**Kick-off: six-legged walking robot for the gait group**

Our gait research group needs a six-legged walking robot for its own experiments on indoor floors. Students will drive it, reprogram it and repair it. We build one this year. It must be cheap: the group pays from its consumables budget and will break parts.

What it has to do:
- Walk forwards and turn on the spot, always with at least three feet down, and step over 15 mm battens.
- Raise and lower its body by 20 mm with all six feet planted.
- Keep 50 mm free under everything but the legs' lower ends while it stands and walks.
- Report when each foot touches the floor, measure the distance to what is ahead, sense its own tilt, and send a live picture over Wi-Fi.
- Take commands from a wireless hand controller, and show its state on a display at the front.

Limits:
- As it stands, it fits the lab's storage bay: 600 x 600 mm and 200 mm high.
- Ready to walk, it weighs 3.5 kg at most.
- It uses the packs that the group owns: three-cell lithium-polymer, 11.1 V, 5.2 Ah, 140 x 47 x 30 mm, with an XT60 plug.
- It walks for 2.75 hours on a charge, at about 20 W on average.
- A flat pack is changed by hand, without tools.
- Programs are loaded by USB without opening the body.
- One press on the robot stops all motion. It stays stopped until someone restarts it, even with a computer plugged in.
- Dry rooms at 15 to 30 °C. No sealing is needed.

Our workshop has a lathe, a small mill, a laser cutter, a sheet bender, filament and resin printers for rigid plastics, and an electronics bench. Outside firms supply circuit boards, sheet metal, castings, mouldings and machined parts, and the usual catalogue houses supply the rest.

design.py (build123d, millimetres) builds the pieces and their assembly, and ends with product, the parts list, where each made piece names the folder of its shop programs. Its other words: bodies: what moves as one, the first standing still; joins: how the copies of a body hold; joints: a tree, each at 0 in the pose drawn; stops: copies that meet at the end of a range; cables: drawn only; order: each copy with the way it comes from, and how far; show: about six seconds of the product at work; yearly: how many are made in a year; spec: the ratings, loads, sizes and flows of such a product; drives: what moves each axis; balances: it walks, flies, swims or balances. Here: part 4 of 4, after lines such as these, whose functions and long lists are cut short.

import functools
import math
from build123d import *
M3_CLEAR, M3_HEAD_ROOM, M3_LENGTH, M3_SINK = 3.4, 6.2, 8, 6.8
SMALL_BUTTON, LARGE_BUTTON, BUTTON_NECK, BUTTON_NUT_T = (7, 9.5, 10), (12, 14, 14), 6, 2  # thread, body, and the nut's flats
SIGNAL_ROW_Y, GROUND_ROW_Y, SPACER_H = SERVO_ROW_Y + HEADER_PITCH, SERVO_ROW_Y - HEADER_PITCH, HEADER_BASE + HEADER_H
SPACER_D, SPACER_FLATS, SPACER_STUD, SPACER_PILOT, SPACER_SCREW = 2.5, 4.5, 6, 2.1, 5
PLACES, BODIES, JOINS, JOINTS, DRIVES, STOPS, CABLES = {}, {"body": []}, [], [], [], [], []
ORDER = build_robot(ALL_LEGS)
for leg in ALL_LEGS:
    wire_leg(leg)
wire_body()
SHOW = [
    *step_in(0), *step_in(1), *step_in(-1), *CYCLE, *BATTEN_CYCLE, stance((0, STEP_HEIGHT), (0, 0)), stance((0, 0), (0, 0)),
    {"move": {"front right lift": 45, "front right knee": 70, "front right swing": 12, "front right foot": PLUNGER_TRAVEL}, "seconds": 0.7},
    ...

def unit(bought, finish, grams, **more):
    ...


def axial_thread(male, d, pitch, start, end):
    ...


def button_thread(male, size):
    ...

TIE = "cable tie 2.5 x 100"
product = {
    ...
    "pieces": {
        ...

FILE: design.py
        "Top plug": unit("Micro-Fit 3.0 plug and socket, four poles, keyed and latched, 5 A", "black plastic", 3),
        "Knee extension": unit("servo extension lead 100 mm, 22 AWG, with plug and socket", "black plastic", 3),
        "Leg header": unit("right-angle pin header 3 x 3, 2.54 mm, 3 A a pin, with three servo plugs", "black plastic", 2),
        "Precharge resistor": unit("wirewound resistor 6.8 ohm 5 W in an aluminium case", "#b8963c paint", 3),
        "Fuse holder": unit("blade fuse holder with fuse 10 A", "black plastic", 6),
        "Relay module": unit("relay module, coil 5 V, contacts 10 A, with driver and flyback diode", "#1f4fa8 plastic", 15),
        "Power monitor": unit("INA226 voltage and current monitor module 20 A, I2C", "#1f4fa8 plastic", 4),
        "Servo regulator": unit("step-down regulator module 20 A 300 W, set to 5.6 V", "#1d6b3c plastic", 80),
        "Converter 5 V": unit("LM2596 step-down module 3 A, set to 5 V", "#1f4fa8 plastic", 11),
        "Converter 3.3 V": unit("LM2596 step-down module 3 A, set to 3.3 V", "#1f4fa8 plastic", 11),
        "Servo controller": unit("Servo 2040 servo controller, 18 outputs and 6 switch inputs, with socket strips and the switches' plugs", "#202124 plastic", 26),
        "Microcontroller": unit("DOIT DevKit V1, ESP32 module with Wi-Fi and Bluetooth, 30 pins", "#202124 plastic", 10),
        "Tilt sensor": unit("MPU-6050 gyroscope and accelerometer module", "#1f4fa8 plastic", 3),
        "Radio": unit("nRF24L01 radio module 3.3 V", "#202124 plastic", 3),
        "Camera board": unit("ESP32-CAM camera board 5 V, with its headers and the supply's plug", "#202124 plastic", 8),
        "Camera": unit("OV2640 camera with fisheye lens and 75 mm ribbon", "black plastic", 2),
        "Screen": unit("1.3 inch OLED display module, I2C", "#46548c plastic", 6),
        "Ultrasonic sensor": unit("HC-SR04 ultrasonic sensor 5 V, with its right-angle header and plug", "#2c2b2e plastic", 9),
        "Battery indicator": unit("battery indicator module for three cells", "black plastic", 6),
        "Start button": unit("panel push button 12 mm, normally open, 36 V 2 A", "black plastic", 5, threads=[button_thread(True, LARGE_BUTTON)]),
        "Stop button": unit("panel push button 7 mm, normally closed, 30 V 1 A", "red plastic", 2, threads=[button_thread(True, SMALL_BUTTON)]),
        "Page button": unit("panel push button 7 mm, normally open, 30 V 1 A, for pairing", "black plastic", 2, threads=[button_thread(True, SMALL_BUTTON)]),
        "Button nut": unit("panel nut M7 x 0.75", "zinc steel", 0.7, material="mild steel S235", threads=[button_thread(False, SMALL_BUTTON)]),
        "Start button nut": unit("panel nut M12 x 0.75", "zinc steel", 0.9, material="mild steel S235", threads=[button_thread(False, LARGE_BUTTON)]),
        "Insert": {"bought": "INSERT M3x4"},
        "Link screw": {"bought": "ISO7380 M3x8", "finish": "blackened steel"},
        "Horn screw, thread lock": {"bought": "ISO10642 M3x6", "finish": "blackened steel"},  # these two turn with the joint, and get a drop of removable thread lock
        "Centre screw, thread lock": {"bought": "ISO7380 M3x5", "finish": "blackened steel"},
        "Lug screw": {"bought": "TAPPING 2.9x9.5", "finish": "zinc steel"},
        "Tapping screw": {"bought": "TAPPING 2.9x9.5", "finish": "zinc steel"},
        "Long screw": {"bought": "TAPPING 2.2x13", "finish": "blackened steel"},
        "Board screw": {"bought": "TAPPING 2.2x6.5", "finish": "blackened steel"},
        "Shield screw": {"bought": "TAPPING 2.2x9.5", "finish": "blackened steel"},
        "Sensor screw": {"bought": "TAPPING 1.7x6", "finish": "blackened steel"},
        "Door screw": unit("DIN 464 knurled thumb screw M3 x 8", "blackened steel", 3.7, material="mild steel S235", threads=[axial_thread(True, 3, 0.5, 0, -M3_LENGTH)]),
        "Board spacer": unit("hexagon spacer M2.5 x 11, male and female", "brass", 1.5, material="brass C360",
                             threads=[axial_thread(True, SPACER_D, -0.45, 0, -SPACER_STUD), axial_thread(False, SPACER_D, 0.45, SPACER_H, SPACER_H - SPACER_STUD)]),
        "Spacer screw": {"bought": "ISO7380 M2.5x5", "finish": "blackened steel"},
        "Cable tie": unit(TIE, "black plastic", 0.3, material="PA6"),
        "Supply tie": unit(TIE, "black plastic", 0.3, material="PA6"),
        "Shin tie": unit(TIE, "black plastic", 0.1, material="PA6"),
        "Femur tie": unit(TIE, "black plastic", 0.15, material="PA6"),
    },
    "bodies": BODIES,
    "joins": JOINS,
    "joints": JOINTS,
    "drives": DRIVES,
    "stops": STOPS,
    "balances": True,  # it walks
    # Supply rails
    #   11.1 V, 10 A, 16 AWG: battery, XT60 plug outside the door (the isolator), fuse, relay, power monitor, servo regulator; from there one 20 AWG tap to the two small
    #     converters and the battery indicator. The pack has no protection board: the fuse opens on a short, and the microcontroller drops the relay on low voltage, at
    #     over 10 A, or at over 3 A for 10 s (one stalled servo adds 1.4 A to the 1.8 A of walking).
    #     The start button (2 A) bridges the relay's contacts through the 6.8 ohm resistor: 1.85 A at most. That charges the converters' capacitors in 0.1 s and feeds
    #     the logic (0.3 A) until the microcontroller latches the relay; the servos get no pulses before. The stop button breaks the latch and so cuts every drive,
    #     even with the start button held: the resistor passes 6 W at most, so the rail falls. It stays cut until Start is pressed: the coil is fed only through the
    #     relay's own contact, a diode before each processor keeps a USB lead's 5 V from it, and the microcontroller reads the stop line and lets go of the latch.
    #   5.6 V, 20 A, 14 AWG: servo regulator to the planes of the servo power board, which bear all 20 A. There each leg has a resettable fuse (holds 3 A, trips at 5 A;
    #     a loaded leg takes 2 A, two stalled servos 5 A), and each servo its own pins (3 A) and 22 AWG lead (2.5 A at stall; driver and potentiometer are inside; no
    #     brakes or fans). No servo current passes the servo controller. A tripod's three lift servos take 3.5 A, and all six at stall 15 A (8.4 A from the pack); the
    #     legs are woken one after another, and the regulator limits at 20 A.
    #   5 V, 3 A: converter to the control board, and from there to relay coil, ultrasonic sensor, camera board and, by the diodes, microcontroller and servo controller's logic.
    #   3.3 V, 3 A: converter to the control board, for the radio. Screen, power monitor and tilt sensor take 3.3 V from that board's own regulator.
    # Signals
    #   Each servo: its pulse from the controller through the power board's socket strip; the knees' leads reach it by a 100 mm extension.
    #   Each foot switch: a pair, tied to shin and femur, to one of the servo controller's six inputs. Servo controller: serial link to the control board.
    #   Screen, power monitor, tilt sensor: I2C. Radio: SPI. Ultrasonic sensor: trigger and echo. Stop and page buttons: a pair each. Camera: ribbon to its board.
    #   Plugs on the control board: supply JST EH 4 (3 A), ultrasonic sensor ZH 4 (1 A), and in PH (2 A) camera 2, relay 3, screen and monitor 4, buttons 5, serial link 6.
    #   All leads of the top end in plugs, and let it be lifted 90 mm to part them: screen, camera and two buttons on the control board, start button and indicator at the top plug.
    "cables": CABLES,
    "order": ORDER,
    "show": SHOW,
    "spec": {"grams": 3000, "volts": 11.1, "watts": 20, "run_hours": 2.75},
}
